Subject: Walking toy puppy, 100,000 a year

Dear design office,

We supply toys to a large brand that reopens our price every year. For its preschool range it wants a battery puppy for children of three to five: a big-headed, cheerful dog that walks across a table on moving legs, barks and lights its eyes. It is a cheap toy, and every cent will be argued over again next year. We plan on 100,000 a year.

The child starts it by petting its head or lifting its chin. Half a newton at the nose must be enough, and the dog must not topple. It should also hear a clap. It only has to walk forwards, a metre in half a minute or less, on a smooth table. Children will hold its legs while it runs, and that must do no harm.

It runs on two AAA cells (IEC LR03), 3 V. Their cover must need a tool, and its screw must stay in the cover. To suit the shelf box, keep it within 150 mm long, 90 mm wide and 135 mm high, and under 160 g with cells.

It has to pass the toy standard, EN 71-1. Plan for a 90 N pull on ears, tail and legs, a 0.34 N m twist on a leg, and 110 N pressed on top of the head. We add 25 N down on the nose.

Our works and its neighbours do die casting, sewing, spring winding, plastics moulding, sheet metal, turning, printing, presswork, wood and electronics assembly, and the usual catalogue parts are a day away.

Kind regards,
Purchasing and product planning

## Design

**What the child does to it**

Walking is the light load. At the 160 g limit the dog weighs 1.57 N, so with a friction of 0.8 its feet can push with 1.26 N at most. The child is the heavy load: 110 N on the head, 90 N on a foot or an ear, 0.34 N m on a leg. Strength therefore follows the standard, and the motor follows the walk.

**Four stiff legs and one motor**

A motor for each leg would allow any gait. But two 15 mm motors abreast fill 30 of the 34 mm inside the torso, and four gear trains don't belong in a cheap toy. Feet that lift need a second motion in each leg, and leave a big-headed dog on two feet. Driven wheels would roll it along, not walk it.

I choose stiff legs that rock, with a one-way roller in each foot. The leg that swings forward rolls; the leg that swings back locks and pushes. All four feet stay low, and one crank drives everything.

**Where the cells go**

Cells end to end would lengthen the torso by some 44 mm and the dog from 131 to about 175 mm, past the 150 allowed. Side by side they fit a bay 48.6 mm long in the belly. Their middle lies 40 mm behind the front feet and balances the head. The gearbox sits on top of them.

The torso splits into left and right halves, because hips, gearbox peg and neck peg all point sideways and leave such a mould without slides. A bay that opens downward doesn't, so the cell box is a moulding of its own, trapped between the halves.

**From motor to feet**

The motor is a 3 V N20 type, rated 0.6 mN m at 6,600 rpm. Three stages of module 0.4, 8:30, 8:32 and 8:33, give 62:1. At 70 % efficiency the crank gets 0.6 × 62 × 0.7 = 26 mN m at 107 rpm.

Each end of the crank carries an eccentric with 2.5 mm throw, half a turn apart. Its pin runs in a slot of the front leg's lever, 17.6 mm behind the hip, and rocks the leg 8° each way. A pin on that lever runs in a slot of the rear leg's lever and rocks it 10° the other way. Diagonal legs so step together, with no loose links.

If one rear leg did all the pushing, it would need 1.26 N × 43 mm = 54 mN m at its hip. Back through both levers that is 3.9 N on the crank pin, or 10 mN m at the crank, against 26 available.

**A held leg**

A stalled 4 ohm motor draws up to 0.75 A and heats. Cutting its current would save the motor, but not the gears when a child turns a leg by hand: 0.34 N m on a rear leg is 24 N on the crank pin and up to 61 mN m at the crank. So the output gear drives the shaft through a face clutch with 45° teeth under a coil spring. I estimate that it slips at 37 mN m, above the walking load and below the 52 at which the motor stalls on spent cells.

**Leaning on the head**

The front feet stand 16 mm ahead of their hips, so weight tries to spread the legs. With 110 N on the crown the front feet take nearly all of it, 55 N each if they share it evenly. That puts 55 × 16 / 17.6 = 50 N on a crank pin, and 66 N at the forward end of the stroke, where the foot stands 21 mm ahead. The hips have no stops of their own, so the linkage must carry it. The 3 mm pin, in glass-filled nylon, then sees about 32 MPa in bending. The acetal front lever sees about 48 MPa where it leaves its hub. But there the dog also leans some 6° toward that foot, which brings the middle of the head, 90 mm up, about 9 mm nearer to it. Of the 22 mm to each side that is enough to put 78 N on the foot and some 68 MPa in the lever, slightly more than acetal bears.

Sideways, 90 N on a rear foot is 3.5 N m at the hip. A 9 mm acetal journal, bored for its screw, would see 53 MPa if it carried this alone. The 12 mm faces on both sides of the torso wall help it.

Forwards or backwards it is worse: 90 N on a front foot is 3.2 N m at the hip, or 180 N on the crank pin. At the end of the stroke the clutch can't give way, and the front lever would see some 130 MPa, twice what acetal bears. A rear foot's 3.5 N m even puts 250 N on the crank pin, some 120 MPa, about where damp glass-filled nylon breaks. Hips and levers must bear up to 3.5 N m and the crank pins 250 N, both ways and wherever the crank stands, which is still to be worked out.

**Feet that grip one way**

The roller is TPU, 8 mm across, with a ratchet ring on each side of its tread. Its pin floats 0.8 mm in slots. Dragged backward, the rings ride onto a tooth in each leg shell and lock. Each push is worth about 11 mm, so two a turn at 1.8 turns a second give some 40 mm/s.

**A head that is the switch**

A button on the crown would miss the child who lifts the chin. Instead the whole head nods 8° each way on two trunnions and presses one of two switches on an upright board. A preloaded spring centres it with 1.1 N × 8 mm = 9 mN m. A switch closes at an estimated 15 mN m, which is 0.4 N at the nose.

**Shells, gears and metal at 100,000 a year**

At this volume every plastic piece is injection moulded. Head, torso and legs are ABS with walls of 1.5 to 1.6 mm and draft on the skins. Ribs behind the polished face are 0.9 mm at their edge, so that it doesn't sink. Gearbox, motor pinion and hip stubs are acetal, which runs in plain greased bores; the larger gears are nylon, which fills fine teeth. The rump and tail are one soft TPE piece.

Contacts are stamped and nickel plated. The crank shaft is headed from wire, with its squares formed and its groove and knurl rolled, then hardened. Motor, speaker, switches, microphone, pins, E-clip and screws are bought. All tapping screws are 2 mm, in three lengths.

**Four wires through a hollow neck**

Red and black bring the supply, blue and white feed the motor. All but the black one, which starts under the neck, run in a duct in the cell box's roof, clear of the levers. All four go up the hollow neck to a plug, with a bow of slack for plugging in. Two more go to the speaker. Soldering them to their tags is handwork, a cost I accept.

**Putting it together**

Crank and gearbox are built first, and each leg is closed over its roller. Each open torso half gets its hip stubs and legs, screwed from inside. Cell box, gearbox, switch, tail and neck go into the left half; the right half closes over them with three screws. Spring, board and head follow, then cells and door. Three screws open the head again for service.

**Check against the brief**

- Size: met, about 132 × 81 × 121 mm with the head at either end of its nod.
- Mass: met, 141 g with cells, by estimate.
- A metre in half a minute: about 25 s, to be tested. The dog waddles some 6° to each side.
- Half a newton at the nose: 0.4 N by estimate, to be tested, as is toppling.
- Bark, eyes and clap: speaker, LEDs and microphone are there; the board's chips are still to be laid out and the controller's program to be written, so to be tested.
- Held legs and the 0.34 N m twist: the clutch is to be tested. At the ends of the stroke it can't slip, and the pin takes the 24 N.
- 110 N on the head: missed by the sum above when the dog leans onto its forward foot. The stronger front levers must cover this too, and then be tested.
- 25 N on the nose: the throat's rim stops against the neck and takes 1.1 N m; to be tested.
- 90 N on tail and legs: the tail's eye sees 3.3 MPa round its screw boss; to be tested. Missed for a leg pulled forwards or backwards, as long as hips, levers and crank pins can't bear it.
- 90 N on an ear: the root on its two pins is sized for a short pull with the head held, to be tested. With the body held it is missed: neck and torso are not sized for it, and I expect a lasting pull to overload the torso from about 18 N. The neck's foot, its pegs and the torso round them must bear five times that, which has to be worked out and may cost grams and room for the wires. The model below has neither this nor the stronger hips, levers and crank pins yet, and no mould should be ordered before it has both.
- Cells and cover: met, two AAA at 3 V, behind a door with a captive M2 screw.
- The rest of EN 71-1: not shown; drops and the loudness of the bark are to be tested.
- Price: not costed.

design.py (build123d, millimetres) builds the pieces and their assembly, and ends with product, the parts list, where each made piece names the folder of its shop programs. Its other words: bodies: what moves as one, the first standing still; joins: how the copies of a body hold; joints: a tree, each at 0 in the pose drawn; holds_by: the pair that keeps a setting, or hand, or load; flexible: thin and springy; stops: copies that meet at the end of a range; loops: pins that close a linkage; couples: gears, screws, belts and cables; followers: pushed along until they touch; rolls: how it runs on the floor; springs: their two ends; cables: drawn only; order: each copy with the way it comes from, and how far; show: about six seconds of the product at work; set: formed after fitting; along: threaded on before the wire is fixed; window: a spring in windows of both bodies; yearly: how many are made in a year; spec: the ratings, loads, sizes and flows of such a product; turn: leaves its place by turning; drives: what moves each axis; balances: it walks, flies, swims or balances. Part 1 of 3:

FILE: design.py
"""Robot puppy: one geared motor rocks four stiff legs on one-way rollers; the nodding head starts it."""
from bisect import bisect
from functools import cache
from itertools import accumulate, pairwise
from math import acos, atan2, cos, degrees, dist, erfc, exp, hypot, log, pi, radians, sin, sqrt, tan

from build123d import *


# ---------------------------------------------------------------- all mouldings
WALL = 1.5  # head, torso and door
THIN = 1.2  # gearbox, cell box
DRAFT = 1.5  # skins, and openings at a seam
RIB, RIB_DRAFT = 1.1, 0.7  # behind a skin
GAP = 0.15  # between a moulding and its seat
LIP_H, LIP_W = 0.7, 0.65  # stepped joint of two shells
SCREW_D, PILOT, SCREW_HOLE = 2, 1.6, 2.3  # tapping screws
BOSS_D, WELL_D, WELL_BORE, SLEEVE = 4.2, 6.4, 4.3, 0.95

# ---------------------------------------------------------------- skins
# Torso rows: x, belly, widest line, back, half width.
TORSO = [(-23, 40, 40, 40, 0), (-21, 33, 40, 48, 11.5), (-16, 26, 40, 55.5, 17), (-8, 23, 41, 59, 18.5), (3, 21.5, 41, 58, 18.5),
         (14, 23.5, 41, 59, 18.5), (25, 24, 41, 59, 18.5), (36, 23.5, 40, 57, 17), (46, 25.5, 39, 50.5, 12.5), (53.5, 38, 38, 38, 0)]
TORSO_FULL = 2.8
# Leg rows: height, front edge, rear edge, depth of the outer shell, depth of the inner shell.
FRONT_LEG = [(1, -26.5, -26.5, 0, 0), (4, -33.5, -19, 8.5, 7), (9, -35, -16, 11, 9), (15, -30, -15, 9, 6.5), (22, -23, -8.5, 7.5, 4),
             (30, -21.5, 0, 7.5, 3), (38, -20.5, 2.5, 7.5, 3), (45, -16.5, 0.5, 6, 2.5), (50, -9, -9, 0, 0)]
REAR_LEG = [(1, 30, 30, 0, 0), (4, 22, 37.5, 6.5, 7), (9, 21, 40, 7.5, 9), (15, 24.5, 39, 6, 7), (21, 25.5, 37.5, 5, 4.5),
            (27, 20, 37.5, 6.5, 3), (36, 12, 38, 8, 3), (47, 12, 34.5, 7, 2.5), (53.5, 22, 22, 0, 0)]
LEG_FULL = (2.2, 2.5)  # outer shell, inner shell
LEG_WALL = 1.6
LEG_Y = 22  # the legs' parting faces, from the middle
# Tail rows, along a line that rises from its root: distance, lower edge, upper edge, half thickness.
TAIL_ROOT, TAIL_RISE = (50, 34), 40
TAIL = [(-0.5, 6, 6, 0), (3, 0, 9.5, 3.5), (8, -7, 4.5, 3.5), (13, -11, -0.5, 3.5), (18, -11.5, 1, 4), (22, -10, 2, 3), (26.5, -2.5, -2.5, 0)]
CAP_AT, CAP_R = (56.5, 54.5), 20  # the black rump, a circle seen from the side
CAP_LIP, CAP_WALL, CAP_HOLLOW = 1.5, 2.8, (37.6, 51.1)  # the last: heights between which the rump is hollow
# Against a pull of 90 N the rump has an eye round the lowest torso screw's boss, and a hook behind the topmost.
TAIL_EYE_D, TAIL_EYE_HALF = 7.8, 4
TAIL_HOOK_X, TAIL_HOOK_TOP, TAIL_HOOK_LEFT = (26.5, 38), 56.3, 2.6
# The neck leans forward; head sizes are from the nod axis: left, up, forward.
LEAN = 18
NOD_AT, NOD = (-14.5, 69.5), 8
# The head is three eggs run together: (up, forward), (half width, half height, half length), fullness.
SKULL = ((21.5, 0), (29, 30, 27.5), 2.15)
JAW = ((9, 14.5), (19, 15, 17), 2)
MUZZLE = ((17, 27.5), (11, 9, 10), 1.9)
BLEND = 3
BACK_OF_HEAD = 25.5  # half length of the skull behind the seam
EYE_AT, EYE_YAW, EYE_RISE = (16.5, 26.5, 16), 48, 6.5
SOCKET_R, SOCKET_BLEND = 15.5, 3.2
IRIS_D, IRIS_RISE, PUPIL_D, PUPIL_RISE, PUPIL_OFF = 21.5, 1, 16.5, 2.8, 1
IRIS_FLANGE, PUPIL_STEM = 23.5, 6
# Nose rows: up, half width, height over its seat.
NOSE, NOSE_SEAT = [(14, 0, 0), (16, 4.2, 3.8), (19.5, 6.5, 5), (21.5, 5.3, 3.8), (23, 0, 0)], 34
NOSE_UP = 18.5
NOSE_SPIGOT = 1.5  # its boss reaches into a cup of the face
MOUTH_UP, MOUTH_W, MOUTH_H = 10.5, 6, 1.2
# Ear rows: up, front edge, rear edge, outer depth; and the line they hang on: up, distance from the middle.
EAR = [(3.5, 2, 2, 0), (8, -8.5, 11, 5.5), (15, -11.5, 13.5, 7), (24, -11.5, 14, 8.5), (34, -8.5, 14.5, 10.5), (43, -4, 13, 11), (47.5, 5.5, 5.5, 0)]
EAR_HANG = [(2, 27.5), (20, 31.7), (34, 29.8), (48, 20)]
EAR_FULL = 2.6
EAR_UNDER, EAR_WALL = 2.2, 2.1
EAR_ROOT_UP, EAR_ROOT_W, EAR_ROOT_T, EAR_ROOT_END = 26.5, 20, 2.4, 17.2
EAR_SLOT_DEPTH = EAR_ROOT_T / 2 + 0.2
EAR_PINS, EAR_PIN_D, EAR_PIN_BORE = [(22, 21), (22, 32)], 4.5, 2.3  # for a pull of 90 N anywhere on the flap
# Collar rings: up, half length, half width.
DECK = -18
COLLAR = [(DECK, 14.5, 16), (-16, 14.2, 15.4), (-13, 12.7, 13.2), (-10.4, 10.6, 10.6)]

# ---------------------------------------------------------------- hips, levers and feet; across is from the middle
LEGS = {"front": FRONT_LEG, "rear": REAR_LEG}
HIPS = {"front": (-10.5, 39.5), "rear": (20, 43)}
# A crank pin runs in a slot of the front leg's lever, and a pin of that lever in a slot of the rear leg's. The front leg swings
#   8 degrees each way, the rear one 10 degrees against it, and diagonal legs step together.
THROW, LEVER_PIN_AT, LEVER_PIN_D, RUN = 2.5, (6.5, 43), 3, 0.15  # RUN: play of a moulded pivot
FRONT_LEVER = [(-7.5, 39.5), (7.5, 41.2), (13.8, 44), (13.8, 50.6), (4.4, 50.6), (-7.5, 43.2)]  # for 45 N at the crank pin: 110 N on the head
FRONT_LEVER_STEP, LEVER_CORNER = (-5, -1.5), 3  # where it steps in over the cell box
REAR_LEVER_END_D, REAR_SLOT = 7.2, (12.9, 14.7)  # the slot's ends, from the hip
INNER_LEVER, OUTER_LEVER = (10, 12.3), (12.6, 14.3)
JOURNAL_D, KEY_FLATS, HUB_D, HIP_DRAFT = 9, 7.4, 12, 0.5  # for 90 N sideways on a foot; the hubs' faces keep the leg within 1 degree
HIP_FACE, HIP_PAD, LEG_FACE, KEY_END = 14.4, 18.9, 19, 23.4  # the ends of the hip's bore, the leg's hub, the stub's end
HIP_SCREW_SEAT = 18.9  # the screw goes from inside through the stub into the outer shell, and holds both shells at the top
LEG_PINS = {"front": [(-4, 33), (-15, 24)], "rear": [(30.5, 44), (30, 27)]}
LEG_SCREWS = {"front": (-27, 12.3), "rear": (31, 12.3)}  # in wells on the inner side of the feet
LEG_PIN_D, LEG_PIN_H = 2, 3.5
ROLLER_D, TREAD_W, ROLLER_W, RATCHET_D = 8, 2.2, 4, 6.8  # a smooth tread between two ratchet rings
# Dragged backward, the roller's pin rolls forward along its slots, and the rings lock on a tooth of each shell.
ROLLER_TEETH, ROLLER_TOOTH, ROLLER_FLOAT, PAWL_GAP = 20, 0.6, 0.8, 0.3
PAWL_ANGLE, ROLLER_PHASE = 150, 4  # where that tooth stands, seen from the left, and how the roller is turned
ROLLER_PIN_D, ROLLER_PIN_L = 2, 8  # ISO 8742, grooved in its middle

# ---------------------------------------------------------------- gearbox, 62 : 1, greased; heights are to the dog's left
MODULE, SHIFT, BACKLASH = 0.4, 0.4, 0.03
PINION, WHEELS = 8, (30, 32, 33)
PIN_D, BORE_PLAY = 1.5, 0.12  # the gears' steel pins; play of each bore that runs on steel
CENTRES = [MODULE * (PINION + teeth) / 2 for teeth in WHEELS]
RATIO = WHEELS[0] * WHEELS[1] * WHEELS[2] / PINION ** 3
CRANK_AT, MOTOR_ANGLE = (7.1, 46.7), -15
SECOND_AT = (CRANK_AT[0] + CENTRES[2], CRANK_AT[1])
FIRST_AT = (SECOND_AT[0] + CENTRES[1], CRANK_AT[1])
MOTOR_AT = (FIRST_AT[0] + CENTRES[0] * cos(radians(MOTOR_ANGLE)), FIRST_AT[1] + CENTRES[0] * sin(radians(MOTOR_ANGLE)))
MOTOR_D, MOTOR_FLATS, MOTOR_L, MOTOR_SHAFT, MOTOR_BOSS = 12, 10, 15, 1, 4  # N20 can
MOTOR_FACE, MOTOR_TAGS, MOTOR_GRIP, MOTOR_KEY = 2.9, 3.3, 2.8, 0.8  # the last: its shaft over the flat
CASE_FACE, CASE_SHELF, CASE_FLOOR, COVER_DOME = 6.6, 4, -6.6, 8.5
CASE_SCREWS = [(-0.1, 40.6), (37.8, 41.1)]
CASE_PEG_AT, CASE_PEG_D, CASE_PEG_H = (FIRST_AT[0], 52), 3, 2.4  # the drum lies between the cell box and a rib of the back
GEAR_ROOM = 0.4  # round the teeth
MOTOR_PINION_Z, FIRST_Z, SECOND_Z = (4.2, 8.3), (4.2, 6.7, 8.3), (-1.4, 4.7, 6.3)  # pinion's end, wheel's faces
FIRST_PIN, SECOND_PIN = (1.3, 8), (-5.5, 14)  # start and length
# The spring presses with 6.1 N, and 7.7 N on the tips of the 45 degree teeth: greased, the clutch holds 30 mN m and slips at 37.
OUTPUT_Z, DOG_Z, DOG_D, DOG_TEETH, DOG_TOOTH, DOG_TRACK = (-0.6, 1.4), (1.4, 3.4), 7, 6, 0.6, (2.2, 3.4)
CLUTCH_SPRING = {"wire": 0.45, "outer": 4.2, "active_coils": 3, "free_length": 6.7, "fitted_length": 4.4}
CLUTCH_WASHER, CLIP_GROOVE, CLIP_D, CLIP_T = (2.7, 6, 0.5), 2, 5, 0.4  # ISO 7089 M2.5, and E-ring JIS B 2805 size 2
POCKET_END = -5  # of the motor's pocket
SHAFT_D, SHAFT_END, SHAFT_COLLAR, DOG_SEAT_D, SHAFT_SQUARE = 2.5, 9.7, (5, 0.8), 3.3, 1.9  # the squares set the eccentrics half a turn apart
ECCENTRIC_HUB_D, ECCENTRIC_D, ECCENTRIC_ACROSS, CRANK_PIN_D = 5, 8.2, (6.7, 7.9, 9.8, 12.2), 3  # ends of its hub, disc and pin
TIGHT = 0.02  # a hub on plain steel; the knurl or the grooves under it stand higher and bite

# ---------------------------------------------------------------- cell box for two IEC LR03 (AAA) cells, door, switch
CELL_D, CELL_L, CELL_Y, CELL_Z = 10.3, 44.3, 5.6, 31.7
CONTACT_T, CONTACT_W, DIMPLE_D, DIMPLE_H = 0.3, 8, 2.4, 0.7
TAG_W, TAG_H, SHORT_TAG_H, TAG_BEND = 2.6, 4.5, 3, 0.15
CELL_SPRING = {"wire": 0.35, "outer": 4, "active_coils": 4, "free_length": 7, "fitted_length": 3}  # inside the cell's 4.3 terminal
BAY_FRONT, BAY_HALF, BAY_RIM, BAY_ROOF = -10.3, 10.9, 28.4, 37
BAY_REAR = BAY_FRONT + 2 * CONTACT_T + DIMPLE_H + CELL_L + CELL_SPRING["fitted_length"]
BOX_TOP = BAY_ROOF + THIN
BOX_FIN_X, BOX_TAB_X, BOX_SEAT, BOX_REACH = -1.5, 35, 12.35, 14  # fins and tabs that the torso grips: places, its inner edge, their ends
DUCT_X, DUCT_FLOOR, DUCT_HALF = (-7.7, 35.6), 36.2, (0.9, 2.2)  # between the cells: leads the wires under the gearbox, away from the levers
DOOR_X, DOOR_HALF, DOOR_CORNER, DOOR_TONGUE = (-11, 38.5), 12, 3, 8
DOOR_SCREW_X, DOOR_SCREW_Z, DOOR_SCREW_L, DOOR_WAIST = -14.6, 28, 8, (1.5, 5)  # captive M2 screw: it is out after 3 of its 3.3 free travel
KEEPER_D, KEEPER_BORE, KEEPER_T = 4, 1.7, 0.4  # springs over the screw's thread and keeps it in the door
DOOR_SEAT, INSERT_Z, INSERT_D, INSERT_L = 29.7, 33, 3, 4  # M2 heat-set insert, which the screw draws onto a shoulder
DOOR_TAB_W, DOOR_TAB_Z = 8, 25.6
POWER_AT, POWER_SIZE, POWER_LEVER, POWER_TRAVEL = (41.5, 27), (8.5, 3.7, 3.5), (2, 1.5, 4), 2  # slide switch under the rump
POWER_PINS = (2.5, 3.2)  # pitch and length
TORSO_SCREWS = [((-18.4, 45.7), 9.5), ((31.5, 55), 9), ((46, 33.5), 9)]  # from the right; place and depth of the pilot
TORSO_SCREW_SEAT = 7.5
CAP_STOP_ANGLE = 205  # a post behind the rump's lip, which also backs the motor

# ---------------------------------------------------------------- neck and what the head hides
NECK_D = 19
NECK_FOOT_D, NECK_BORE, NECK_TOP = 17.4, 13.8, 3.6
NECK_PEG_UP, NECK_PEG_D, NECK_LUG = -23, 4, (8.8, 5)  # the lugs' width, and their length past the pegs
COLLAR_KEY_W, COLLAR_KEY_H = 2, 0.6
TRUNNION_D, TRUNNION_RIB = 5, (10.3, 11.2)
MAST_T, MAST_HALF, MAST_BACK = 1.8, 7, 5.5
# The spring holds the head with 9 mN m against 2.4 of its weight; a switch closes at 15, which is 0.4 N on the nose.
NOD_SPRING = {"wire": 0.35, "outer": 5, "active_coils": 6, "free_length": 14.5, "fitted_length": 10}
NOD_SPRING_UP, FORK_W = 8, 7
BLADE, BLADE_DRAFT = 0.9, 0.5  # ribs behind the polished head, thin so that it doesn't sink
BOARD_HALF, BOARD_UP, BOARD_T, BOARD_BACK, BOARD_NOTCH = 16, (7, 38), 1, 1, (3.5, 12.8)
BOARD_SCREWS = (16.5, 31)
BUTTON_AT, BUTTON_D, BUTTON_H, FINGER_D = (11.5, 12.7), 3.5, 6.5, 2.4
BUTTON_TRAVEL, BUTTON_PRESS = 2, 1.4  # it closes at 0.5; the nod's stop leaves it 0.6 to spare
LED_AT, MIC_AT = (12, 21.5), (-10.5, 13)
LEAD_PITCH, LEAD_HOLE, BOARD_HOLE = 2.54, 0.9, 2.2
SOCKETS = {4: (8.5, 28), 2: (-8.5, 28)}  # JST SH, by number of ways
SOCKET_T, SOCKET_H, PLUG_H, WIRE_D = 2.9, 4.25, 6.3, 0.8
SPEAKER_D, SPEAKER_H, SPEAKER_UP, SPEAKER_SEAT = 28, 5, 24, 19.3
SPEAKER_RIM, SPEAKER_GASKET, SPEAKER_TRAY, SPEAKER_FLOOR, SPEAKER_CUP = 2, 0.6, 2.6, 22, 13.5
GRILLE = [(0, 1), (3.5, 6), (7, 12), (10.4, 18)]  # rings of sound holes: radius, count
GRILLE_D = 2.4
HEAD_SCREWS, HEAD_BOSS_END = [(20, 8.5), (-20, 8.5), (0, 44)], 7  # from behind; their wells reach past the seam to short bosses of the face
RETAINER_SCREWS, RETAINER_SEAT, RETAINER_W, RETAINER_T = (23.5, 32), 17.5, 7, 1.3


# ================================================================ frames and plain features
SIDE = Plane.XZ.location  # x rearward, y up, z to the dog's left
LEANING = Location((*NOD_AT, 0), (0, 0, LEAN))
NECK = SIDE * LEANING  # the same, leaning, about the nod axis
HEAD = NECK * Rot(0, -90, 0)  # x to the dog's left, y up, z forward


def slope(angle):
    return tan(radians(angle))


def rod(at, d, z0, z1, draft=RIB_DRAFT):
    """A round boss or hole, d across at z0, that widens toward z1."""
    start, length = Plane((*at, z0), x_dir=(1, 0, 0), z_dir=(0, 0, z1 - z0)), abs(z1 - z0)
    return Solid.make_cone(d / 2, d / 2 + length * slope(draft), length, start) if draft else Solid.make_cylinder(d / 2, length, start)


def drafted(outline, z0, z1, draft=RIB_DRAFT):
    """A rib or pocket with the given outline at z0, that widens toward z1."""
    grown = outline.offset_2d(abs(z1 - z0) * slope(draft), kind=Kind.INTERSECTION) if draft else outline
    return Solid.make_loft([Pos(0, 0, z0) * outline, Pos(0, 0, z1) * grown], ruled=True)


def rib(xs, ys, z0, z1, draft=RIB_DRAFT):
    """A rectangular rib or pocket, xs by ys at z0, that widens toward z1."""
    (x0, x1), (y0, y1), g = sorted(xs), sorted(ys), abs(z1 - z0) * slope(draft)
    ends = [Wire.make_polygon([(x0 - e, y0 - e, z), (x1 + e, y0 - e, z), (x1 + e, y1 + e, z), (x0 - e, y1 + e, z)]) for e, z in ((0, z0), (g, z1))]
    return Solid.make_loft(ends, ruled=True)


def about(middle, size):
    return middle - size / 2, middle + size / 2


def lead_in(at, d, z, way, size=0.3):
    """The chamfer at the mouth of a hole that runs from z along way."""
    return rod(at, d - 0.2, z + way * (size + 0.1), z - way * 0.1, 45)


def pilot(at, mouth, floor):
    """The drafted hole of a tapping screw, with its lead-in."""
    hole = rod(at, PILOT - 2 * abs(floor - mouth) * slope(RIB_DRAFT), floor, mouth)
    return hole + lead_in(at, PILOT, mouth, 1 if floor > mouth else -1)


def sleeve(at, bore, mouth, root):
    """A boss that is cored down to the wall, so that the skin doesn't sink over it."""
    return rod(at, bore + 2 * SLEEVE, mouth, root) - rod(at, bore - 2 * (root - mouth) * slope(RIB_DRAFT), root, mouth)


def screw_boss(at, mouth, root):
    """A tapping screw's boss whose pilot runs down to the wall."""
    taper = 2 * (root - mouth) * slope(BLADE_DRAFT)
    return rod(at, 2 * SCREW_D, mouth, root, BLADE_DRAFT) - rod(at, PILOT - taper, root, mouth, BLADE_DRAFT) - lead_in(at, PILOT, mouth, 1)


def polar(at, radius, angle):
    return at[0] + radius * cos(radians(angle)), at[1] + radius * sin(radians(angle))


def arm(a, a_d, b, b_d):
    """Two discs and the web that tapers from one to the other."""
    way, spread = degrees(atan2(b[1] - a[1], b[0] - a[0])), degrees(acos((a_d - b_d) / 2 / dist(a, b)))
    ends = [[polar(at, d / 2, turn) for turn in turns] for at, d, turns in ((a, a_d, (way + spread, way + 180, way - spread)), (b, b_d, (way - spread, way, way + spread)))]
    return Face(Wire([Edge.make_three_point_arc(*ends[0]), Edge.make_line(ends[0][2], ends[1][0]), Edge.make_three_point_arc(*ends[1]), Edge.make_line(ends[1][2], ends[0][0])]))


def web(a, b, z0, z1, thick=RIB):
    """A rib from one place to another."""
    return Pos(*a) * Rot(0, 0, degrees(atan2(b[1] - a[1], b[0] - a[0]))) * rib((0, dist(a, b)), about(0, thick), z0, z1)


UPRIGHT = Rot(-90, 0, 0)  # turns a rod from z to y
LENGTHWISE = Rot(0, 90, 0)  # and from z to x


def flipped(shape):
    return shape.mirror(Plane.XY)


# ================================================================ sculpted skins
def curve(xs, ys):
    """The fair curve through the given values, as a function."""
    steps = [b - a for a, b in pairwise(xs)]
    rises = [(b - a) / h for (a, b), h in zip(pairwise(ys), steps)]
    bends = [0.0] * len(xs)
    for _ in range(30):
        for i in range(1, len(steps)):
            bends[i] = (6 * (rises[i] - rises[i - 1]) - steps[i - 1] * bends[i - 1] - steps[i] * bends[i + 1]) / (2 * (steps[i - 1] + steps[i]))

    def at(x):
        i = min(max(bisect(xs, x) - 1, 0), len(steps) - 1)
        t = (x - xs[i]) / steps[i]
        return ys[i] + t * steps[i] * rises[i] + steps[i] ** 2 / 6 * (((1 - t) ** 3 - (1 - t)) * bends[i] + (t ** 3 - t) * bends[i + 1])
    return at


def profile(rows):
    """Rows (along, low, crest, high, depth) as a function of the first; the first and last are round tips."""
    along, low, crest, high, depth = zip(*rows)
    middle = curve(along, crest)
    squares = [curve(along, [(a - b) ** 2 for a, b in zip(*pair)]) for pair in ((crest, low), (high, crest), (depth, [0] * len(rows)))]

    def at(s):
        below, over, deep = (sqrt(max(square(s), 0)) for square in squares)
        return s, middle(s) - below, middle(s), middle(s) + over, deep
    return at


def shrunk(rows, wall):
    """The rows of the room that lies one wall inside."""
    at, ball = profile(rows), [(wall * sin(k * pi / 24), wall * cos(k * pi / 24)) for k in range(-12, 13)]
    first, last = rows[0][0] + wall, rows[-1][0] - wall
    inner = [(s, max(at(s + d)[1] + e for d, e in ball), crest, min(at(s + d)[3] - e for d, e in ball), min(at(s + d)[4] - e for d, e in ball))
             for s, _, crest, _, _ in rows if first + 0.3 < s < last - 0.3]
    return [(first, *[at(first)[2]] * 3, 0), *inner, (last, *[at(last)[2]] * 3, 0)]


def arch(row, full):
    """One section, as (across, depth) from the high edge over the crest to the low edge. full: 2 an ellipse, 3 nearly square."""
    _, low, crest, high, depth = row
    lean, points = min(slope(DRAFT) * abs(depth), 0.2 * (high - low)), []
    for k in range(25):
        c, h = cos(k * pi / 24), sin(k * pi / 24) * (0 < k < 24)
        c, h = (v / (abs(c) ** full + h ** full) ** (1 / full) for v in (c, h))
        points.append((crest + c * ((high - crest if c > 0 else crest - low) - lean * h), depth * h))
    return points


def lofted(sections, closed=False):
    """A fair skin over sections of points, from tip to tip, shut by a flat face if they are open."""
    wires = [Wire([Edge.make_spline(points, periodic=closed, parameters=list(range(len(points) + closed)))]) for points in sections[1:-1]]
    skin = Shell.make_loft([Vertex(*sections[0][0]), *wires, Vertex(*sections[-1][0])]).face()
    return Solid(Shell([skin] if closed else [skin, Face(Wire([edge for edge in skin.edges() if edge.length > 0.01]))]))


def body(rows, full, wall=0.0, place=Vector, under=0.0):
    """A smooth half body through rows, flat side down; with wall, the room inside it; with under, a pillow with a shallow underside."""
    rows = shrunk(rows, wall) if wall else rows
    at, belly = profile(rows), profile([(*row[:4], min(row[4], under)) for row in rows])
    middle, half = (rows[0][0] + rows[-1][0]) / 2, (rows[-1][0] - rows[0][0]) / 2

    def section(turn):
        row = at(middle - half * cos(turn))
        below = arch((*row[:4], -belly(row[0])[4]), full)[::-1] if under else []
        points = below[12:-1] + arch(row, full) + below[1:12]
        return [place(row[0] + slope(DRAFT) * abs(depth) * cos(turn), across, depth) for across, depth in points]
    turns = [k * pi / 150 for k in range(151)]
    run = [0, *accumulate(sum((q - p).length for p, q in zip(a, b)) for a, b in pairwise(map(section, turns)))]
    even = curve(run, turns)
    tips = [[place(row[0], row[2], 0)] for row in (rows[0], rows[-1])]
    return lofted([tips[0], *(section(even(run[-1] * k / 30)) for k in range(1, 30)), tips[1]], bool(under))


def rim(half, out):
    """The outline of a half body on its parting face, moved outward."""
    wire = half.faces().filter_by(GeomType.PLANE)[0].outer_wire()
    spots, middle = [wire @ (k / 90) for k in range(90)], wire.center()
    ways = [(after - before).normalized() for before, after in zip(spots[-1:] + spots, spots[1:] + spots[:1])]
    turn = 1 if (spots[0] - middle).cross(ways[0]).Z > 0 else -1
    return Wire([Edge.make_spline([p + Vector(t.Y, -t.X, 0) * out * turn for p, t in zip(spots, ways)], periodic=True)])


def breaks(room, screws, length):
    """Where the stepped joint stops for a screw's boss."""
    return [rod(tuple(rim(room, 0).closest_points(Vector(at))[0])[:2], length, -2, 2, 0) for at, _ in screws]


def lip(room, screws=()):
    """The tongue that stands on one shell's rim."""
    tongue = Solid.extrude(Face(rim(room, LIP_W), [rim(room, 0.08)]), (0, 0, -LIP_H))
    return Part() + tongue - breaks(room, screws, WELL_D + 0.4)


def rebate(room, screws=()):
    """The step in the other shell's rim that takes the tongue."""
    step = Solid.extrude(Pos(0, 0, -1) * Face(rim(room, LIP_W + 0.05), [rim(room, -0.5)]), (0, 0, LIP_H + 1.1))
    return Part() + step - breaks(room, screws, WELL_D)


@cache
def torso_body(wall=0.0, whole=False):
    return body(TORSO, TORSO_FULL, wall, under=50 * whole)


def from_hip(end, at):
    return at[0] - HIPS[end][0], at[1] - HIPS[end][1]


@cache
def leg_body(end, inner, wall=0.0):
    rows = [(z, front, (front + rear) / 2, rear, depths[inner]) for z, front, rear, *depths in LEGS[end]]
    return body(rows, LEG_FULL[inner], wall, lambda z, x, depth: Vector(*from_hip(end, (x, z)), depth))


def ear_body(wall=0.0):
    """The ear, or with wall the hollow that opens toward the head."""
    hang, sunk = curve(*zip(*EAR_HANG)), (EAR_UNDER + 0.6) * bool(wall)
    rows = [(up, front, (front + rear) / 2, rear, depth and depth + sunk) for up, front, rear, depth in EAR]
    return body(rows, EAR_FULL, wall, lambda up, x, depth: Vector(x, up, hang(up) + depth - sunk), EAR_UNDER)


def nose_body(wall=0.0):
    return body([(up, -half, 0, half, high) for up, half, high in NOSE], 2.4, wall, lambda up, x, depth: Vector(x, up - NOSE_UP, depth))


EYE_WAY = (sin(radians(EYE_YAW)) * cos(radians(EYE_RISE)), sin(radians(EYE_RISE)), cos(radians(EYE_YAW)) * cos(radians(EYE_RISE)))


def eye_plane(side):
    """z looks out of the eye, y is up."""
    way = Vector(side * EYE_WAY[0], *EYE_WAY[1:])
    return Plane((side * EYE_AT[0], *EYE_AT[1:]), x_dir=Vector(0, 1, 0).cross(way), z_dir=way)


def ease(t):
    t = min(max(t, 0), 1)
    return t * t * (3 - 2 * t)


def off_head(x, y, z, way):
    """How far a point lies outside the head: skull, jaw and muzzle, with a flat socket sunk for each eye. way: 1 the face, -1 the back."""
    x, z, total = abs(x), way * z, 0
    skull = SKULL if way > 0 else (SKULL[0], (*SKULL[1][:2], BACK_OF_HEAD), SKULL[2])
    for (up, forward), radii, full in (skull, JAW, MUZZLE):
        offset = (x, y - up, z - forward)
        total += exp(-hypot(*offset) * (1 - sum(abs(v / r) ** full for v, r in zip(offset, radii)) ** (-1 / full)) / BLEND)
    skin = -BLEND * log(total) + way * z * slope(DRAFT + 0.5)
    over = sum((p - e) * n for p, e, n in zip((x, y, z), EYE_AT, EYE_WAY))
    aside = sqrt(max(dist((x, y, z), EYE_AT) ** 2 - over ** 2, 0))
    return skin + (over - skin) * erfc((aside - SOCKET_R) / SOCKET_BLEND) / 2 * ease(z / 4)


@cache
def head_sections(way):
    """Points of the skin and their outward normals, in fans from the throat to the crown."""
    start, count, sections = Vector(0, SKULL[0][0], 0), 48 if way > 0 else 30, []
    for i in range(count + 1):
        rise, section = i * pi / count, []
        for k in range(count + 1):
            turn, out, reach = k * pi / count, sin(rise) * (0 < i < count), 30
            ray = (out * cos(turn), -cos(rise), out * sin(turn) * (0 < k < count))
            for _ in range(30):
                point = (ray[0] * reach, start.Y + ray[1] * reach, start.Z + ray[2] * reach)
                reach -= 0.8 * (miss := off_head(*point, way))
                if abs(miss) < 1e-4:
                    break
            normal = [off_head(*(p + 0.001 * (j == n) for n, p in enumerate(point)), way) - miss for j in range(3)]
            section.append((Vector(point), Vector(normal[0] * bool(out), normal[1], normal[2] * bool(ray[2])).normalized()))
        sections.append(section)
    return sections


def faired(points):
    return [points[0], *((a + b * 2 + c) / 4 for a, b, c in zip(points, points[1:], points[2:])), points[-1]]


@cache
def head_body(way, wall=0.0):
    grid = [[point - normal * wall for point, normal in section] for section in head_sections(way)]
    if way > 0:  # fair the cheeks both ways
        grid = list(zip(*map(faired, zip(*map(faired, grid)))))
    return lofted([list(section) for section in grid])


def tail_body():
    c, s = cos(radians(TAIL_RISE)), sin(radians(TAIL_RISE))
    place = lambda along, across, depth: Vector(TAIL_ROOT[0] + along * c - across * s, TAIL_ROOT[1] + along * s + across * c, depth)
    return body([(along, low, (low + high) / 2, high, half) for along, low, high, half in TAIL], 2, 0, place, under=4)


# ================================================================ torso, tail, cell box
def over_deck(down=0):
    """All that stands above the flat on which the collar sits."""
    return LEANING * rib((-30, 22), (DECK - down, 0), -2, 25, 1)


def door_outline(grow=0.0):
    """The cell door seen from below; its ends lean so that the opening leaves the torso's moulds."""
    (front, rear), half, lean = DOOR_X, DOOR_HALF + grow, DOOR_HALF * slope(DRAFT)
    with BuildSketch() as outline:
        Polygon((front - grow, 0), (front - grow + lean, -half), (rear + grow - lean, -half), (rear + grow, 0), (rear + grow - lean, half), (front - grow + lean, half), align=None)
        fillet([corner for corner in outline.vertices() if abs(corner.Y) > 1], DOOR_CORNER + grow)
        with Locations((DOOR_SCREW_X + DOOR_TONGUE / 2, 0)):
            SlotCenterToCenter(DOOR_TONGUE, DOOR_TONGUE + 2 * grow)
    return Solid.extrude(Pos(0, 0, 15) * outline.face(), (0, 0, CELL_Z + 1 - 15))


def torso_openings():
    """Neck, rump, door and switch: the openings that cross the seam."""
    return [LEANING * UPRIGHT * rod((0, 0), NECK_FOOT_D + 2 * GAP, DECK - 2.5, 0, 0),
            rod(CAP_AT, 2 * CAP_R - 0.4, 20, -3),
            SIDE.inverse() * door_outline(GAP),
            rib(about(POWER_AT[0], POWER_LEVER[1] + 1), (18, POWER_AT[1] - 0.3), (POWER_LEVER[0] + POWER_TRAVEL + 1) / 2, -2, DRAFT)]


def torso_ribs():
    """Ribs that hold the cell box and the slide switch, and keep the gearbox's drum down."""
    x, face, (length, width, height) = *POWER_AT, POWER_SIZE
    top = CRANK_AT[1] + case_radius(WHEELS[2]) + THIN
    with BuildPart() as ribs:
        add(rib(about(BOX_FIN_X, 3 * THIN + 2 * GAP), (CELL_Z - THIN, BAY_ROOF - 1.5), BOX_SEAT, 20))
        add(rib(about(BOX_FIN_X, THIN + GAP), (CELL_Z, BAY_ROOF), 20, BOX_SEAT - 1), mode=Mode.SUBTRACT)
        add(rib(about(BOX_TAB_X, RIB), (20, BOX_TOP + THIN), BOX_SEAT, 20))
        add(rib(about(BOX_TAB_X, 3), (BAY_ROOF - 0.05, BOX_TOP + 0.05), BOX_REACH + 0.1, BOX_SEAT - 1), mode=Mode.SUBTRACT)
        add(rib(about(x, RIB), (20, face + height + THIN), 3, 20))
        add(rib((BAY_REAR + THIN + 0.3, x + width / 2 + THIN), about(face + height / 2, RIB), 3, 20))
        add(rib(about(x, width + 0.1), (face - 0.05, face + height + 0.05), length / 2 + 0.1, 0, 0), mode=Mode.SUBTRACT)
        add(rib(about(CRANK_AT[0], RIB), (top + GAP + 0.1, 60), 0, 20))
        add(rib(about(CRANK_AT[0], RIB), (top - THIN, 60), CASE_FACE + THIN + GAP, 20))
    return ribs.part


NECK_PEG_AT = polar(NOD_AT, NECK_PEG_UP, 90 + LEAN)


def torso_brackets(left):
    """The hips' rings, the peg for the neck and the socket for the gearbox, webbed to each other and to the back."""
    mouth, bore = COVER_DOME + THIN + 0.1 if left else 0.1, CASE_PEG_D + GAP
    with BuildPart() as brackets:
        add([rod(at, HUB_D, HIP_FACE, 20) for at in HIPS.values()])
        add([rod(NECK_PEG_AT, NECK_PEG_D, NECK_BORE / 2 + 0.1, 20), rod(CASE_PEG_AT, bore + 2 * SLEEVE, mouth, 20)])
        add([web(at, HIPS[end], HIP_FACE + 0.3, 20, NECK_PEG_D - 1) for at, end in ((NECK_PEG_AT, "front"), (CASE_PEG_AT, "rear"))])
        add(web(CASE_PEG_AT, polar(CASE_PEG_AT, 7, 90), mouth + 0.5, 20))
        add(web(NECK_PEG_AT, polar(NECK_PEG_AT, 5, 90 + LEAN), NECK_FOOT_D / 2 + 0.2, 20, 2 * WALL))  # bears a push on the side of the head
        for at, d, start in ((NECK_PEG_AT, NECK_PEG_D - 2 * THIN, NECK_BORE / 2), (CASE_PEG_AT, bore, mouth)):
            add(rod(at, d, start, 21, -RIB_DRAFT), mode=Mode.SUBTRACT)
        add(lead_in(CASE_PEG_AT, bore, mouth, 1, 0.2), mode=Mode.SUBTRACT)
    return brackets.part


def torso_wells(d, start):
    """The right half's screw wells; the one under the back is open to it, and leaves no feather edge."""
    top = TORSO_SCREWS[1][0]
    return [*(rod(at, d, start, 20) for at, _ in TORSO_SCREWS), web(top, polar(top, 6, 90), start, 20, d - 0.02)]


def torso_half(left):
    room, screws = torso_body(WALL), [at for at, _ in TORSO_SCREWS]
    with BuildPart() as hollow:
        add(room)
        add(over_deck(WALL), mode=Mode.SUBTRACT)
        add(torso_brackets(left), mode=Mode.SUBTRACT)
        add([rod(at, BOSS_D, 0, 20) for at in screws], mode=Mode.SUBTRACT)
        if not left:
            add(torso_wells(WELL_D, TORSO_SCREW_SEAT - WALL), mode=Mode.SUBTRACT)
        add(rod(polar(CAP_AT, CAP_R + CAP_LIP + 1.4, CAP_STOP_ANGLE), 2.4, MOTOR_L - MOTOR_FACE + 0.1, 20), mode=Mode.SUBTRACT)
        add(torso_ribs(), mode=Mode.SUBTRACT)
    with BuildPart() as half:
        add(torso_body())
        add([rod(at, HUB_D, HIP_PAD, HIP_FACE + 1) for at in HIPS.values()])
        add(hollow.part, mode=Mode.SUBTRACT)
        if left:
            add(lip(room, TORSO_SCREWS[:2]) - over_deck(WALL + 0.3))
            add([pilot(at, 0, depth) for at, depth in TORSO_SCREWS], mode=Mode.SUBTRACT)
        else:
            add(rebate(room, TORSO_SCREWS[:2]) - over_deck(WALL + 0.1), mode=Mode.SUBTRACT)
            add(torso_wells(WELL_BORE, TORSO_SCREW_SEAT), mode=Mode.SUBTRACT)
            add([rod(at, SCREW_HOLE - 0.1, TORSO_SCREW_SEAT + 1, -1, HIP_DRAFT) for at in screws], mode=Mode.SUBTRACT)
        add(over_deck(), mode=Mode.SUBTRACT)
        for opening in torso_openings():
            add(opening, mode=Mode.SUBTRACT)
        add([rod(at, JOURNAL_D + RUN, HIP_FACE, 20, -HIP_DRAFT) for at in HIPS.values()], mode=Mode.SUBTRACT)
        add([lead_in(at, JOURNAL_D + RUN, HIP_FACE, 1) for at in HIPS.values()], mode=Mode.SUBTRACT)
        if not left:
            mirror(about=Plane.XY, mode=Mode.REPLACE)
    return half.part


def make_left_torso():
    return torso_half(True)


def make_right_torso():
    return torso_half(False)


def both_ways(at, d, reach):
    """A disc that is d across on the middle plane and narrows to both sides."""
    half = rod(at, d - 2 * reach * slope(RIB_DRAFT), reach, 0)
    return half + flipped(half)


def cap_slab():
    """The layer in which the rump is hollow; it widens toward the front."""
    return LENGTHWISE * rib(about(0, 44), CAP_HOLLOW, CAP_AT[0] - 6, 0, BLADE_DRAFT)


def make_tail():
    """The rump with the tail on it; its lip lies behind the torso's wall, its eye and its hook round two bosses."""
    (hook_at, _), (eye_at, _) = TORSO_SCREWS[1:]
    with BuildPart() as inside:
        add(both_ways(CAP_AT, 2 * (CAP_R + CAP_LIP), 20))
        with BuildSketch():
            with Locations(eye_at):
                Circle(TAIL_EYE_D / 2)
                Rectangle(TAIL_EYE_D, TAIL_EYE_D, align=(Align.CENTER, Align.MIN))
        extrude(amount=TAIL_EYE_HALF, both=True, taper=RIB_DRAFT)
        add([rib(TAIL_HOOK_X, (CAP_HOLLOW[1] - 1, TAIL_HOOK_TOP), reach, 0) for reach in (TAIL_HOOK_LEFT, -TAIL_EYE_HALF)])
        add(torso_body(WALL + GAP, True), mode=Mode.INTERSECT)
    with BuildPart() as tail:
        add(torso_body(0, True))
        add(both_ways(CAP_AT, 2 * (CAP_R - 0.1), 20), mode=Mode.INTERSECT)
        add(inside.part)
        add(tail_body())
        add(torso_body(CAP_WALL, True) & cap_slab(), mode=Mode.SUBTRACT)
        for way in (1, -1):
            add([rod(at, BOSS_D + GAP, 0, way * 20) for at in (hook_at, eye_at)], mode=Mode.SUBTRACT)
            add(rib(about(hook_at[0], BOSS_D + GAP), (hook_at[1], 60), 0, way * 20), mode=Mode.SUBTRACT)
        add(rod(eye_at, WELL_D + 2 * GAP, WALL + GAP - TORSO_SCREW_SEAT, -20), mode=Mode.SUBTRACT)
    return tail.part


def over_insert(grow=0.0):
    """The insert's hole, and the wider mouth over it."""
    at = (DOOR_SCREW_X, 0)
    return rod(at, INSERT_D + 2 * grow, INSERT_Z - grow, BOX_TOP, 0) + rod(at, INSERT_D + 0.6 + 2 * grow, INSERT_Z + INSERT_L - grow, BOX_TOP + 1)


def contact_seat(x, way, y, width):
    """The T-slot of a contact in the end wall at x, and the slit for its tag; way points into the bay."""
    return [rib((x, x + way * (CONTACT_T + 0.2)), about(y, width + 0.2), BAY_ROOF, BAY_RIM - 1),
            rib((x, x + way * (CONTACT_T + THIN + 0.1)), about(y, width - 1.6), BAY_ROOF, BAY_RIM - 1),
            rib((x, x + way), about(y, TAG_W + 0.4), BAY_ROOF - 1, BOX_TOP + 1, 0)]


def duct(grow=0.0):
    """The vee in the cell box's roof; grown, the ridge round it, between the cells."""
    (front, rear), (low, high), floor = DUCT_X, DUCT_HALF, DUCT_FLOOR - grow
    half = [(low + grow / 3, floor), (high + 2 * grow, BOX_TOP)]
    with BuildPart() as vee:
        with BuildSketch(Plane.YZ.offset(front - grow)):
            Polygon(*half, *[(-y, z) for y, z in half[::-1]], align=None)
        extrude(amount=rear - front + 2 * grow)
    return vee.part


def make_cell_box():
    ledge = CONTACT_T + THIN
    with BuildPart() as box:
        add(rib((BAY_FRONT - THIN + 0.1, BAY_REAR + THIN - 0.1), about(0, 2 * (BAY_HALF + THIN)), BAY_RIM, BOX_TOP))
        add(rod((DOOR_SCREW_X, 0), WELL_D - 0.2, DOOR_SEAT, BOX_TOP))
        add(rib((DOOR_SCREW_X, BAY_FRONT), about(0, 3), DOOR_SEAT + 0.5, BOX_TOP))
        for side in (1, -1):
            add(rib(about(BOX_FIN_X, THIN), (side * BAY_HALF, side * BOX_REACH), CELL_Z, BOX_TOP))
            add(rib(about(BOX_TAB_X, 4), (side * BAY_HALF, side * BOX_REACH), BAY_ROOF, BOX_TOP, 0))
        add(rib((BAY_FRONT + ledge, BAY_REAR - ledge), about(0, 2 * BAY_HALF), BAY_ROOF, BAY_RIM - 1), mode=Mode.SUBTRACT)
        add(duct(THIN))
        add(duct(), mode=Mode.SUBTRACT)
        add(contact_seat(BAY_REAR, -1, 0, 2 * CELL_Y + CONTACT_W), mode=Mode.SUBTRACT)
        for y in (CELL_Y, -CELL_Y):
            add(contact_seat(BAY_FRONT, 1, y, CONTACT_W), mode=Mode.SUBTRACT)
        add([over_insert(), rod((DOOR_SCREW_X, 0), SCREW_HOLE, INSERT_Z, DOOR_SEAT), lead_in((DOOR_SCREW_X, 0), SCREW_HOLE, DOOR_SEAT, 1)], mode=Mode.SUBTRACT)
        add(SIDE * torso_body(WALL + GAP, True), mode=Mode.INTERSECT)
    return box.part


def door_screw_seat(grow=0.0):
    return rod((DOOR_SCREW_X, 0), WELL_BORE + 2 * grow, DOOR_SCREW_Z + grow, 15)


def make_door():
    rear = DOOR_X[1]
    with BuildPart() as hollow:
        add(SIDE * torso_body(WALL, True))
        add(rod((DOOR_SCREW_X, 0), WELL_D, DOOR_SEAT, 15), mode=Mode.SUBTRACT)
        for x in (3, 25):  # ribs under the cells
            add(rib(about(x, THIN - 0.2), about(0, 2 * CELL_Y + 4), CELL_Z - CELL_D / 2 - 0.2, 15), mode=Mode.SUBTRACT)
        add(rib((rear - 1.4, rear + 1), about(0, DOOR_TAB_W), DOOR_TAB_Z + THIN - 0.1, 15, 0), mode=Mode.SUBTRACT)
    with BuildPart() as door:
        add(SIDE * torso_body(0, True))
        add(door_outline(), mode=Mode.INTERSECT)
        add(hollow.part, mode=Mode.SUBTRACT)
        add(rib((rear - 1, rear + 1.4), about(0, DOOR_TAB_W), DOOR_TAB_Z, DOOR_TAB_Z + THIN - 0.1, 0))  # hooks over the torso's wall
        add(door_screw_seat(), mode=Mode.SUBTRACT)
        add(rod((DOOR_SCREW_X, 0), SCREW_HOLE - 0.1, DOOR_SCREW_Z - 1, DOOR_SEAT, 0), mode=Mode.SUBTRACT)
        add(rod((DOOR_SCREW_X, 0), KEEPER_D + GAP, DOOR_SEAT - KEEPER_T, DOOR_SEAT, 0), mode=Mode.SUBTRACT)
    return door.part


def contact_outline(width, tag):
    """A contact seen from the cell, about the cell's axis: corners as (x, y, radius)."""
    top, low = BAY_ROOF - CELL_Z, BAY_RIM - CELL_Z
    tail = [(TAG_W / 2, top, 0.2), (TAG_W / 2, top + tag, 0.6), (-TAG_W / 2, top + tag, 0.6), (-TAG_W / 2, top, 0.2)]
    return [(-width / 2, low, 0.5), (width / 2, low, 0.5), (width / 2, top, 0.5), *tail, (-width / 2, top, 0.5)]


WIRE_HOLE_UP, CONTACT_HOLE = BAY_ROOF - CELL_Z + TAG_H - TAG_W / 2, 1.5  # the die's pilot uses the hole too
# Width, length of the tag, height of the hole, place of the dimple.
CONTACTS = {"plus": (CONTACT_W, TAG_H, WIRE_HOLE_UP, 0), "minus": (CONTACT_W, TAG_H, WIRE_HOLE_UP, None), "bridge": (2 * CELL_Y + CONTACT_W, SHORT_TAG_H, 0, -CELL_Y)}


def flat_contact(width, tag, hole, dimple):
    corners = contact_outline(width, tag)
    with BuildPart() as plate:
        with BuildSketch() as flat:
            Polygon(*[corner[:2] for corner in corners], align=None)
            for x, y, radius in corners:
                fillet(flat.vertices().sort_by_distance((x, y))[0], radius)
            with Locations((0, hole)):
                Circle(CONTACT_HOLE / 2, mode=Mode.SUBTRACT)
        extrude(amount=CONTACT_T)
        if dimple is not None:
            add(rod((dimple, 0), DIMPLE_D, CONTACT_T + DIMPLE_H, CONTACT_T, 45))
            add(rod((dimple, 0), DIMPLE_D, DIMPLE_H, 0, 45), mode=Mode.SUBTRACT)
    return plate.part


def contact(kind):
    """Its tag is bent back over the cell box's wall once it is in."""
    flat, fold, allowance = flat_contact(*CONTACTS[kind]), BOX_TOP - CELL_Z, pi / 2 * (TAG_BEND + CONTACT_T / 2)
    line = Axis((0, fold, -TAG_BEND), (-1, 0, 0))
    with BuildPart() as bent:
        add(flat.split(Plane.ZX.offset(fold), Keep.BOTTOM))
        with BuildSketch(Plane.XZ.offset(-fold)):
            Rectangle(TAG_W, CONTACT_T, align=(Align.CENTER, Align.MIN))
        revolve(axis=line, revolution_arc=90)
        add((Pos(0, -allowance) * flat).split(Plane.ZX.offset(fold), Keep.TOP).rotate(line, 90))
    return bent.part


def make_plus_contact():
    return contact("plus")


def make_minus_contact():
    return contact("minus")


def make_bridge_contact():
    return contact("bridge")


def coil(spring):
    with BuildPart() as tube:
        with BuildSketch():
            Circle(spring["outer"] / 2)
            Circle(spring["outer"] / 2 - spring["wire"], mode=Mode.SUBTRACT)
        extrude(amount=spring["fitted_length"])
    return tube.part


def make_cell_spring():
    return coil(CELL_SPRING)


def make_clutch_spring():
    return coil(CLUTCH_SPRING)


def make_centring_spring():
    return coil(NOD_SPRING)


# ================================================================ legs and linkage
def roller_at(end):
    """The roller's axis, from the hip."""
    return from_hip(end, (LEGS[end][0][1], ROLLER_D / 2))


def floating(end, d, z0, z1):
    """A slot of width d along the roller's float."""
    with BuildSketch() as slot:
        with Locations((roller_at(end)[0] - ROLLER_FLOAT / 2, roller_at(end)[1])):
            SlotCenterToCenter(ROLLER_FLOAT, d)
    return drafted(slot.face().outer_wire(), z0, z1, RIB_DRAFT if abs(z1 - z0) > 3.5 else 0)


def roller_well(end):
    return floating(end, ROLLER_D + 1, -1, ROLLER_W / 2 + 0.3)


def pawl(end):
    """The tooth in the toe that a ratchet ring is dragged onto; the tread passes beside it."""
    tip = polar(roller_at(end), RATCHET_D / 2 + PAWL_GAP, PAWL_ANGLE)
    corners = [tip, polar(tip, 0.3, 80), polar(tip, 2.2, 135), polar(tip, 9, 172), polar(tip, 9, 180)]
    return drafted(Wire.make_polygon([(*corner, 0) for corner in corners]), TREAD_W / 2 + 0.3, 12)


def hip_key(grow=0.0):
    """The stub's end, with the two flats that drive the leg; z is across."""
    with BuildPart() as key:
        add(rod((0, 0), JOURNAL_D + 2 * grow, HIP_FACE, KEY_END + grow, -HIP_DRAFT))
        add(rib(about(0, KEY_FLATS + 2 * grow), about(0, HUB_D), LEG_FACE, KEY_END + grow, -HIP_DRAFT), mode=Mode.INTERSECT)
    return key.part


def key_socket(grow=0.03):
    return Pos(0, 0, LEG_Y) * flipped(hip_key(grow))


def leg_shell(end, inner, mirrored):
    pins, screw, face = [from_hip(end, at) for at in LEG_PINS[end]], from_hip(end, LEG_SCREWS[end]), LEG_Y - LEG_FACE
    with BuildPart() as hollow:
        add(leg_body(end, inner, LEG_WALL))
        add(floating(end, ROLLER_PIN_D + 2.2, ROLLER_W / 2 + 0.3, 12), mode=Mode.SUBTRACT)
        add(web(roller_at(end), polar(roller_at(end), ROLLER_D / 2 + 1, PAWL_ANGLE + 3), ROLLER_W / 2 + 0.3, 12), mode=Mode.SUBTRACT)
        add(rod(screw, WELL_D if inner else BOSS_D, 0, 12), mode=Mode.SUBTRACT)
        add(pawl(end), mode=Mode.SUBTRACT)
        add([rod(at, LEG_PIN_D + 0.6, 0, 12) if inner else sleeve(at, LEG_PIN_D + 0.1, 0, 12) for at in pins], mode=Mode.SUBTRACT)
    with BuildPart() as shell:
        add(leg_body(end, inner))
        add(roller_well(end) - pawl(end), mode=Mode.SUBTRACT)
        add(hollow.part, mode=Mode.SUBTRACT)
        add(floating(end, ROLLER_PIN_D + RUN + 0.05, 1, ROLLER_PIN_L / 2 + 0.2), mode=Mode.SUBTRACT)
        if inner:
            add([rod(at, LEG_PIN_D - 0.1, -LEG_PIN_H, 0) for at in pins])
            add([rod((0, 0), HUB_D, face, 1), rod((0, 0), HUB_D - 0.1, LEG_Y - KEY_END, 1)])
            add(rod((0, 0), HUB_D + 2, face, face + 1, 0), mode=Mode.SUBTRACT)
            add([key_socket(), rod(screw, WELL_BORE, WALL, 30), rod(screw, SCREW_HOLE, -4, 2, 0)], mode=Mode.SUBTRACT)
        else:
            mouth = HIP_SCREW_SEAT + WALL - LEG_Y
            add(rod((0, 0), 2 * SCREW_D, mouth, 6.5))
            add([lead_in(at, LEG_PIN_D + 0.1, 0, 1) for at in pins], mode=Mode.SUBTRACT)
            add([pilot(screw, 0, 5.1), pilot((0, 0), mouth, 5.5)], mode=Mode.SUBTRACT)
        if mirrored:
            mirror(about=Plane.XY, mode=Mode.REPLACE)
    return shell.part


def make_front_left_outer():
    return leg_shell("front", False, False)


def make_front_left_inner():
    return leg_shell("front", True, True)


def make_front_right_outer():
    return leg_shell("front", False, True)


def make_front_right_inner():
    return leg_shell("front", True, False)


def make_rear_left_outer():
    return leg_shell("rear", False, False)


def make_rear_left_inner():
    return leg_shell("rear", True, True)


def make_rear_right_outer():
    return leg_shell("rear", False, True)


def make_rear_right_inner():
    return leg_shell("rear", True, False)

def make_roller():
    pitch, tip = 360 / ROLLER_TEETH, RATCHET_D / 2
    tooth = [(tip, 0), (tip, 0.25), (tip - ROLLER_TOOTH, 0.8), (tip - ROLLER_TOOTH, 0.95)]  # radius, share of the pitch
    with BuildPart() as roller:
        with BuildSketch():
            Polygon(*[polar((0, 0), r, (k + share) * pitch) for k in range(ROLLER_TEETH) for r, share in tooth], align=None)
        extrude(amount=ROLLER_W / 2, both=True)
        Cylinder(ROLLER_D / 2, TREAD_W)
        Cylinder((ROLLER_PIN_D - 5 * TIGHT) / 2, ROLLER_W, mode=Mode.SUBTRACT)
    return roller.part


def stub_well(grow=0.0):
    return rod((0, 0), WELL_BORE + 2 * grow, HIP_SCREW_SEAT + grow, OUTER_LEVER[0])


def hip_stub():
    """Flange, journal and key; the screw's well opens inward, the seat of the outer shell's boss outward."""
    floor = HIP_SCREW_SEAT + WALL
    with BuildPart() as stub:
        add(hip_key())
        chamfer(stub.faces().sort_by(Axis.Z)[-1].edges(), 0.3)
        add([rod((0, 0), HUB_D, *OUTER_LEVER, 0), rod((0, 0), JOURNAL_D, OUTER_LEVER[1], LEG_FACE, -HIP_DRAFT)])
        add([stub_well(), rod((0, 0), SCREW_HOLE, HIP_SCREW_SEAT, floor, 0), rod((0, 0), 2 * SCREW_D + GAP, floor, KEY_END)], mode=Mode.SUBTRACT)
        add(lead_in((0, 0), 2 * SCREW_D + GAP, KEY_END, -1), mode=Mode.SUBTRACT)
    return stub.part


def front_lever(xs, zs):
    """The length xs of the front lever, between two faces."""
    with BuildPart() as lever:
        with BuildSketch(Plane.XY.offset(zs[0])) as outline:
            Polygon(*[from_hip("front", corner) for corner in FRONT_LEVER], align=None)
            fillet(outline.vertices().sort_by(Axis.X)[2:], LEVER_CORNER)
        extrude(amount=zs[1] - zs[0])
        add(rib([x - HIPS["front"][0] for x in xs], (-20, 20), *zs, 0), mode=Mode.INTERSECT)
    return lever.part


def front_stub(mirrored):
    (start, stop), (inner, outer) = FRONT_LEVER_STEP, INNER_LEVER
    with BuildPart() as stub:
        add([hip_stub(), front_lever((-20, stop), OUTER_LEVER), front_lever((start, stop), (outer, OUTER_LEVER[0])), front_lever((start, 20), INNER_LEVER)])
        with BuildSketch(Plane.XY.offset(inner)):
            with Locations(from_hip("front", CRANK_AT)):
                SlotCenterToCenter(2 * THROW + 0.6, CRANK_PIN_D + RUN)
        extrude(amount=outer - inner, mode=Mode.SUBTRACT)
        chamfer(stub.faces().sort_by(Axis.Z)[0].inner_wires()[0].edges(), 0.4)
        pin = rod(from_hip("front", LEVER_PIN_AT), LEVER_PIN_D, outer, OUTER_LEVER[1], 0)
        add(pin.chamfer(0.3, None, pin.faces().sort_by(Axis.Z)[-1].edges()))
        if mirrored:
            mirror(about=Plane.XY, mode=Mode.REPLACE)
    return stub.part


def make_front_left_hip_stub():
    return front_stub(False)


def make_front_right_hip_stub():
    return front_stub(True)


def make_rear_hip_stub():
    near, far = REAR_SLOT
    with BuildPart() as stub:
        with BuildSketch(Plane.XY.offset(OUTER_LEVER[0])):
            add(arm((0, 0), HUB_D, (-far, 0), REAR_LEVER_END_D))
            Circle(JOURNAL_D / 2, mode=Mode.SUBTRACT)
            SlotCenterPoint((-(near + far) / 2, 0), (-near, 0), LEVER_PIN_D + RUN, mode=Mode.SUBTRACT)
        extrude(amount=OUTER_LEVER[1] - OUTER_LEVER[0], dir=(0, 0, 1))
        add(hip_stub())
    return stub.part


def make_eccentric():
    """Its hub is the crank's journal, its disc takes the end thrust; the pin stands along x."""
    inner, shoulder, face, end = ECCENTRIC_ACROSS
    with BuildPart() as eccentric:
        add([rod((0, 0), ECCENTRIC_HUB_D, inner, shoulder, 0), rod((0, 0), ECCENTRIC_D, shoulder, face, 0), rod((THROW, 0), CRANK_PIN_D, face, end, 0)])
        chamfer(eccentric.faces().sort_by(Axis.Z)[-1].edges(), 0.4)
        chamfer(eccentric.faces().sort_by(Axis.Z)[0].edges(), 0.2)
        add(rib(about(0, SHAFT_SQUARE - 2 * TIGHT), about(0, SHAFT_SQUARE - 2 * TIGHT), inner, face, 0), mode=Mode.SUBTRACT)
    return eccentric.part


# ================================================================ gearbox
def tip_radius(teeth):
    return MODULE * (teeth / 2 + (SHIFT + 0.9 if teeth == PINION else 1 - SHIFT))


def case_radius(teeth):
    return tip_radius(teeth) + GEAR_ROOM


def toothed(teeth, z0, z1, phase=0.0):
    """Involute teeth of 20 degrees; the pinions are shifted out and the wheels in. One tooth points along phase."""
    shift, pressure = SHIFT if teeth == PINION else -SHIFT, radians(20)
    pitch, tip = MODULE * teeth / 2, tip_radius(teeth)
    base, root = pitch * cos(pressure), pitch + MODULE * (shift - 1.25)
    thick = MODULE * (pi / 2 + 2 * shift * tan(pressure)) - BACKLASH
    half = lambda r: degrees(thick / 2 / pitch + tan(pressure) - pressure - tan(acos(base / r)) + acos(base / r))
    flank = [base, (2 * base + tip) / 3, tip]
    with BuildPart() as gear:
        with BuildSketch(Plane.XY.offset(z0)):
            with BuildLine():
                for k in range(teeth):
                    at = phase + 360 * k / teeth
                    for way in (-1, 1):
                        Line(polar((0, 0), root, at + way * half(base)), polar((0, 0), base, at + way * half(base)))
                        ThreePointArc(*[polar((0, 0), r, at + way * half(r)) for r in flank])
                    Line(polar((0, 0), tip, at - half(tip)), polar((0, 0), tip, at + half(tip)))
                    Line(polar((0, 0), root, at + half(base)), polar((0, 0), root, at + 360 / teeth - half(base)))
            make_face()
        extrude(amount=z1 - z0, dir=(0, 0, 1))
    return gear.part


def keyed_shaft(grow, z0, z1):
    """The motor's shaft, with the flat that drives the pinion."""
    return rod((0, 0), MOTOR_SHAFT + 2 * grow, z0, z1, 0) - rib((MOTOR_KEY - MOTOR_SHAFT / 2 + grow, 1), (-1, 1), z0, z1, 0)


def make_motor_pinion():
    """Shut in between the case's shelf and the cover."""
    with BuildPart() as pinion:
        add(toothed(PINION, *MOTOR_PINION_Z, MOTOR_ANGLE + 180 / PINION))
        add(keyed_shaft(-TIGHT / 4, *MOTOR_PINION_Z), mode=Mode.SUBTRACT)
        add(lead_in((0, 0), MOTOR_SHAFT, MOTOR_PINION_Z[0], 1, 0.2), mode=Mode.SUBTRACT)
    return pinion.part


def compound_gear(teeth, heights, phase):
    with BuildPart() as gear:
        add(toothed(teeth, *heights[1:], phase))
        add(toothed(PINION, *heights[:2], 180 / PINION))
        add(rod((0, 0), PIN_D + 3.5, heights[2], heights[2] + 0.1, 0))  # thrust face
        add(rod((0, 0), PIN_D + BORE_PLAY, heights[0], heights[2] + 1, 0), mode=Mode.SUBTRACT)
    return gear.part


def make_first_gear():
    return compound_gear(WHEELS[0], FIRST_Z, MOTOR_ANGLE)


def make_second_gear():
    return compound_gear(WHEELS[1], SECOND_Z, 0)


def dog_teeth(grow=0.0):
    """The clutch's ring of vee teeth, which point down from the dog's face."""
    with BuildPart() as teeth:
        for k in range(DOG_TEETH):
            with BuildSketch(Plane.YZ.rotated((0, 0, 360 * k / DOG_TEETH)).offset(DOG_TRACK[0] - grow)):
                foot, flat = 0.15 + DOG_TOOTH + grow / 2, 0.15 + grow / 2
                Polygon((-foot, DOG_Z[0]), (-flat, DOG_Z[0] - DOG_TOOTH), (flat, DOG_Z[0] - DOG_TOOTH), (foot, DOG_Z[0]), align=None)
            extrude(amount=DOG_TRACK[1] - DOG_TRACK[0] + 2 * grow)
    return teeth.part


def make_output_gear():
    with BuildPart() as gear:
        add(toothed(WHEELS[2], *OUTPUT_Z))
        add(dog_teeth(0.06), mode=Mode.SUBTRACT)
        add(rod((0, 0), SHAFT_D + BORE_PLAY, *OUTPUT_Z, 0), mode=Mode.SUBTRACT)
    return gear.part


def make_clutch_dog():
    """It passes clear over the shaft, and is pressed onto its seat up to the collar, which takes the spring's thrust."""
    with BuildPart() as dog:
        add([rod((0, 0), DOG_D, *DOG_Z, 0), dog_teeth()])
        add(rod((0, 0), DOG_SEAT_D - 2 * TIGHT, *DOG_Z, 0), mode=Mode.SUBTRACT)
        add(lead_in((0, 0), DOG_SEAT_D, DOG_Z[1], -1), mode=Mode.SUBTRACT)
    return dog.part


SPRING_SEAT = OUTPUT_Z[0] - CLUTCH_SPRING["fitted_length"]
CLIP_SEAT = SPRING_SEAT - CLUTCH_WASHER[2] - CLIP_T
GROOVE_Z, KNURL_Z, SQUARE_Z = (CLIP_SEAT, CLIP_SEAT + CLIP_T + 0.1), (DOG_Z[0] + 0.2, DOG_Z[1]), (ECCENTRIC_ACROSS[0], SHAFT_END)
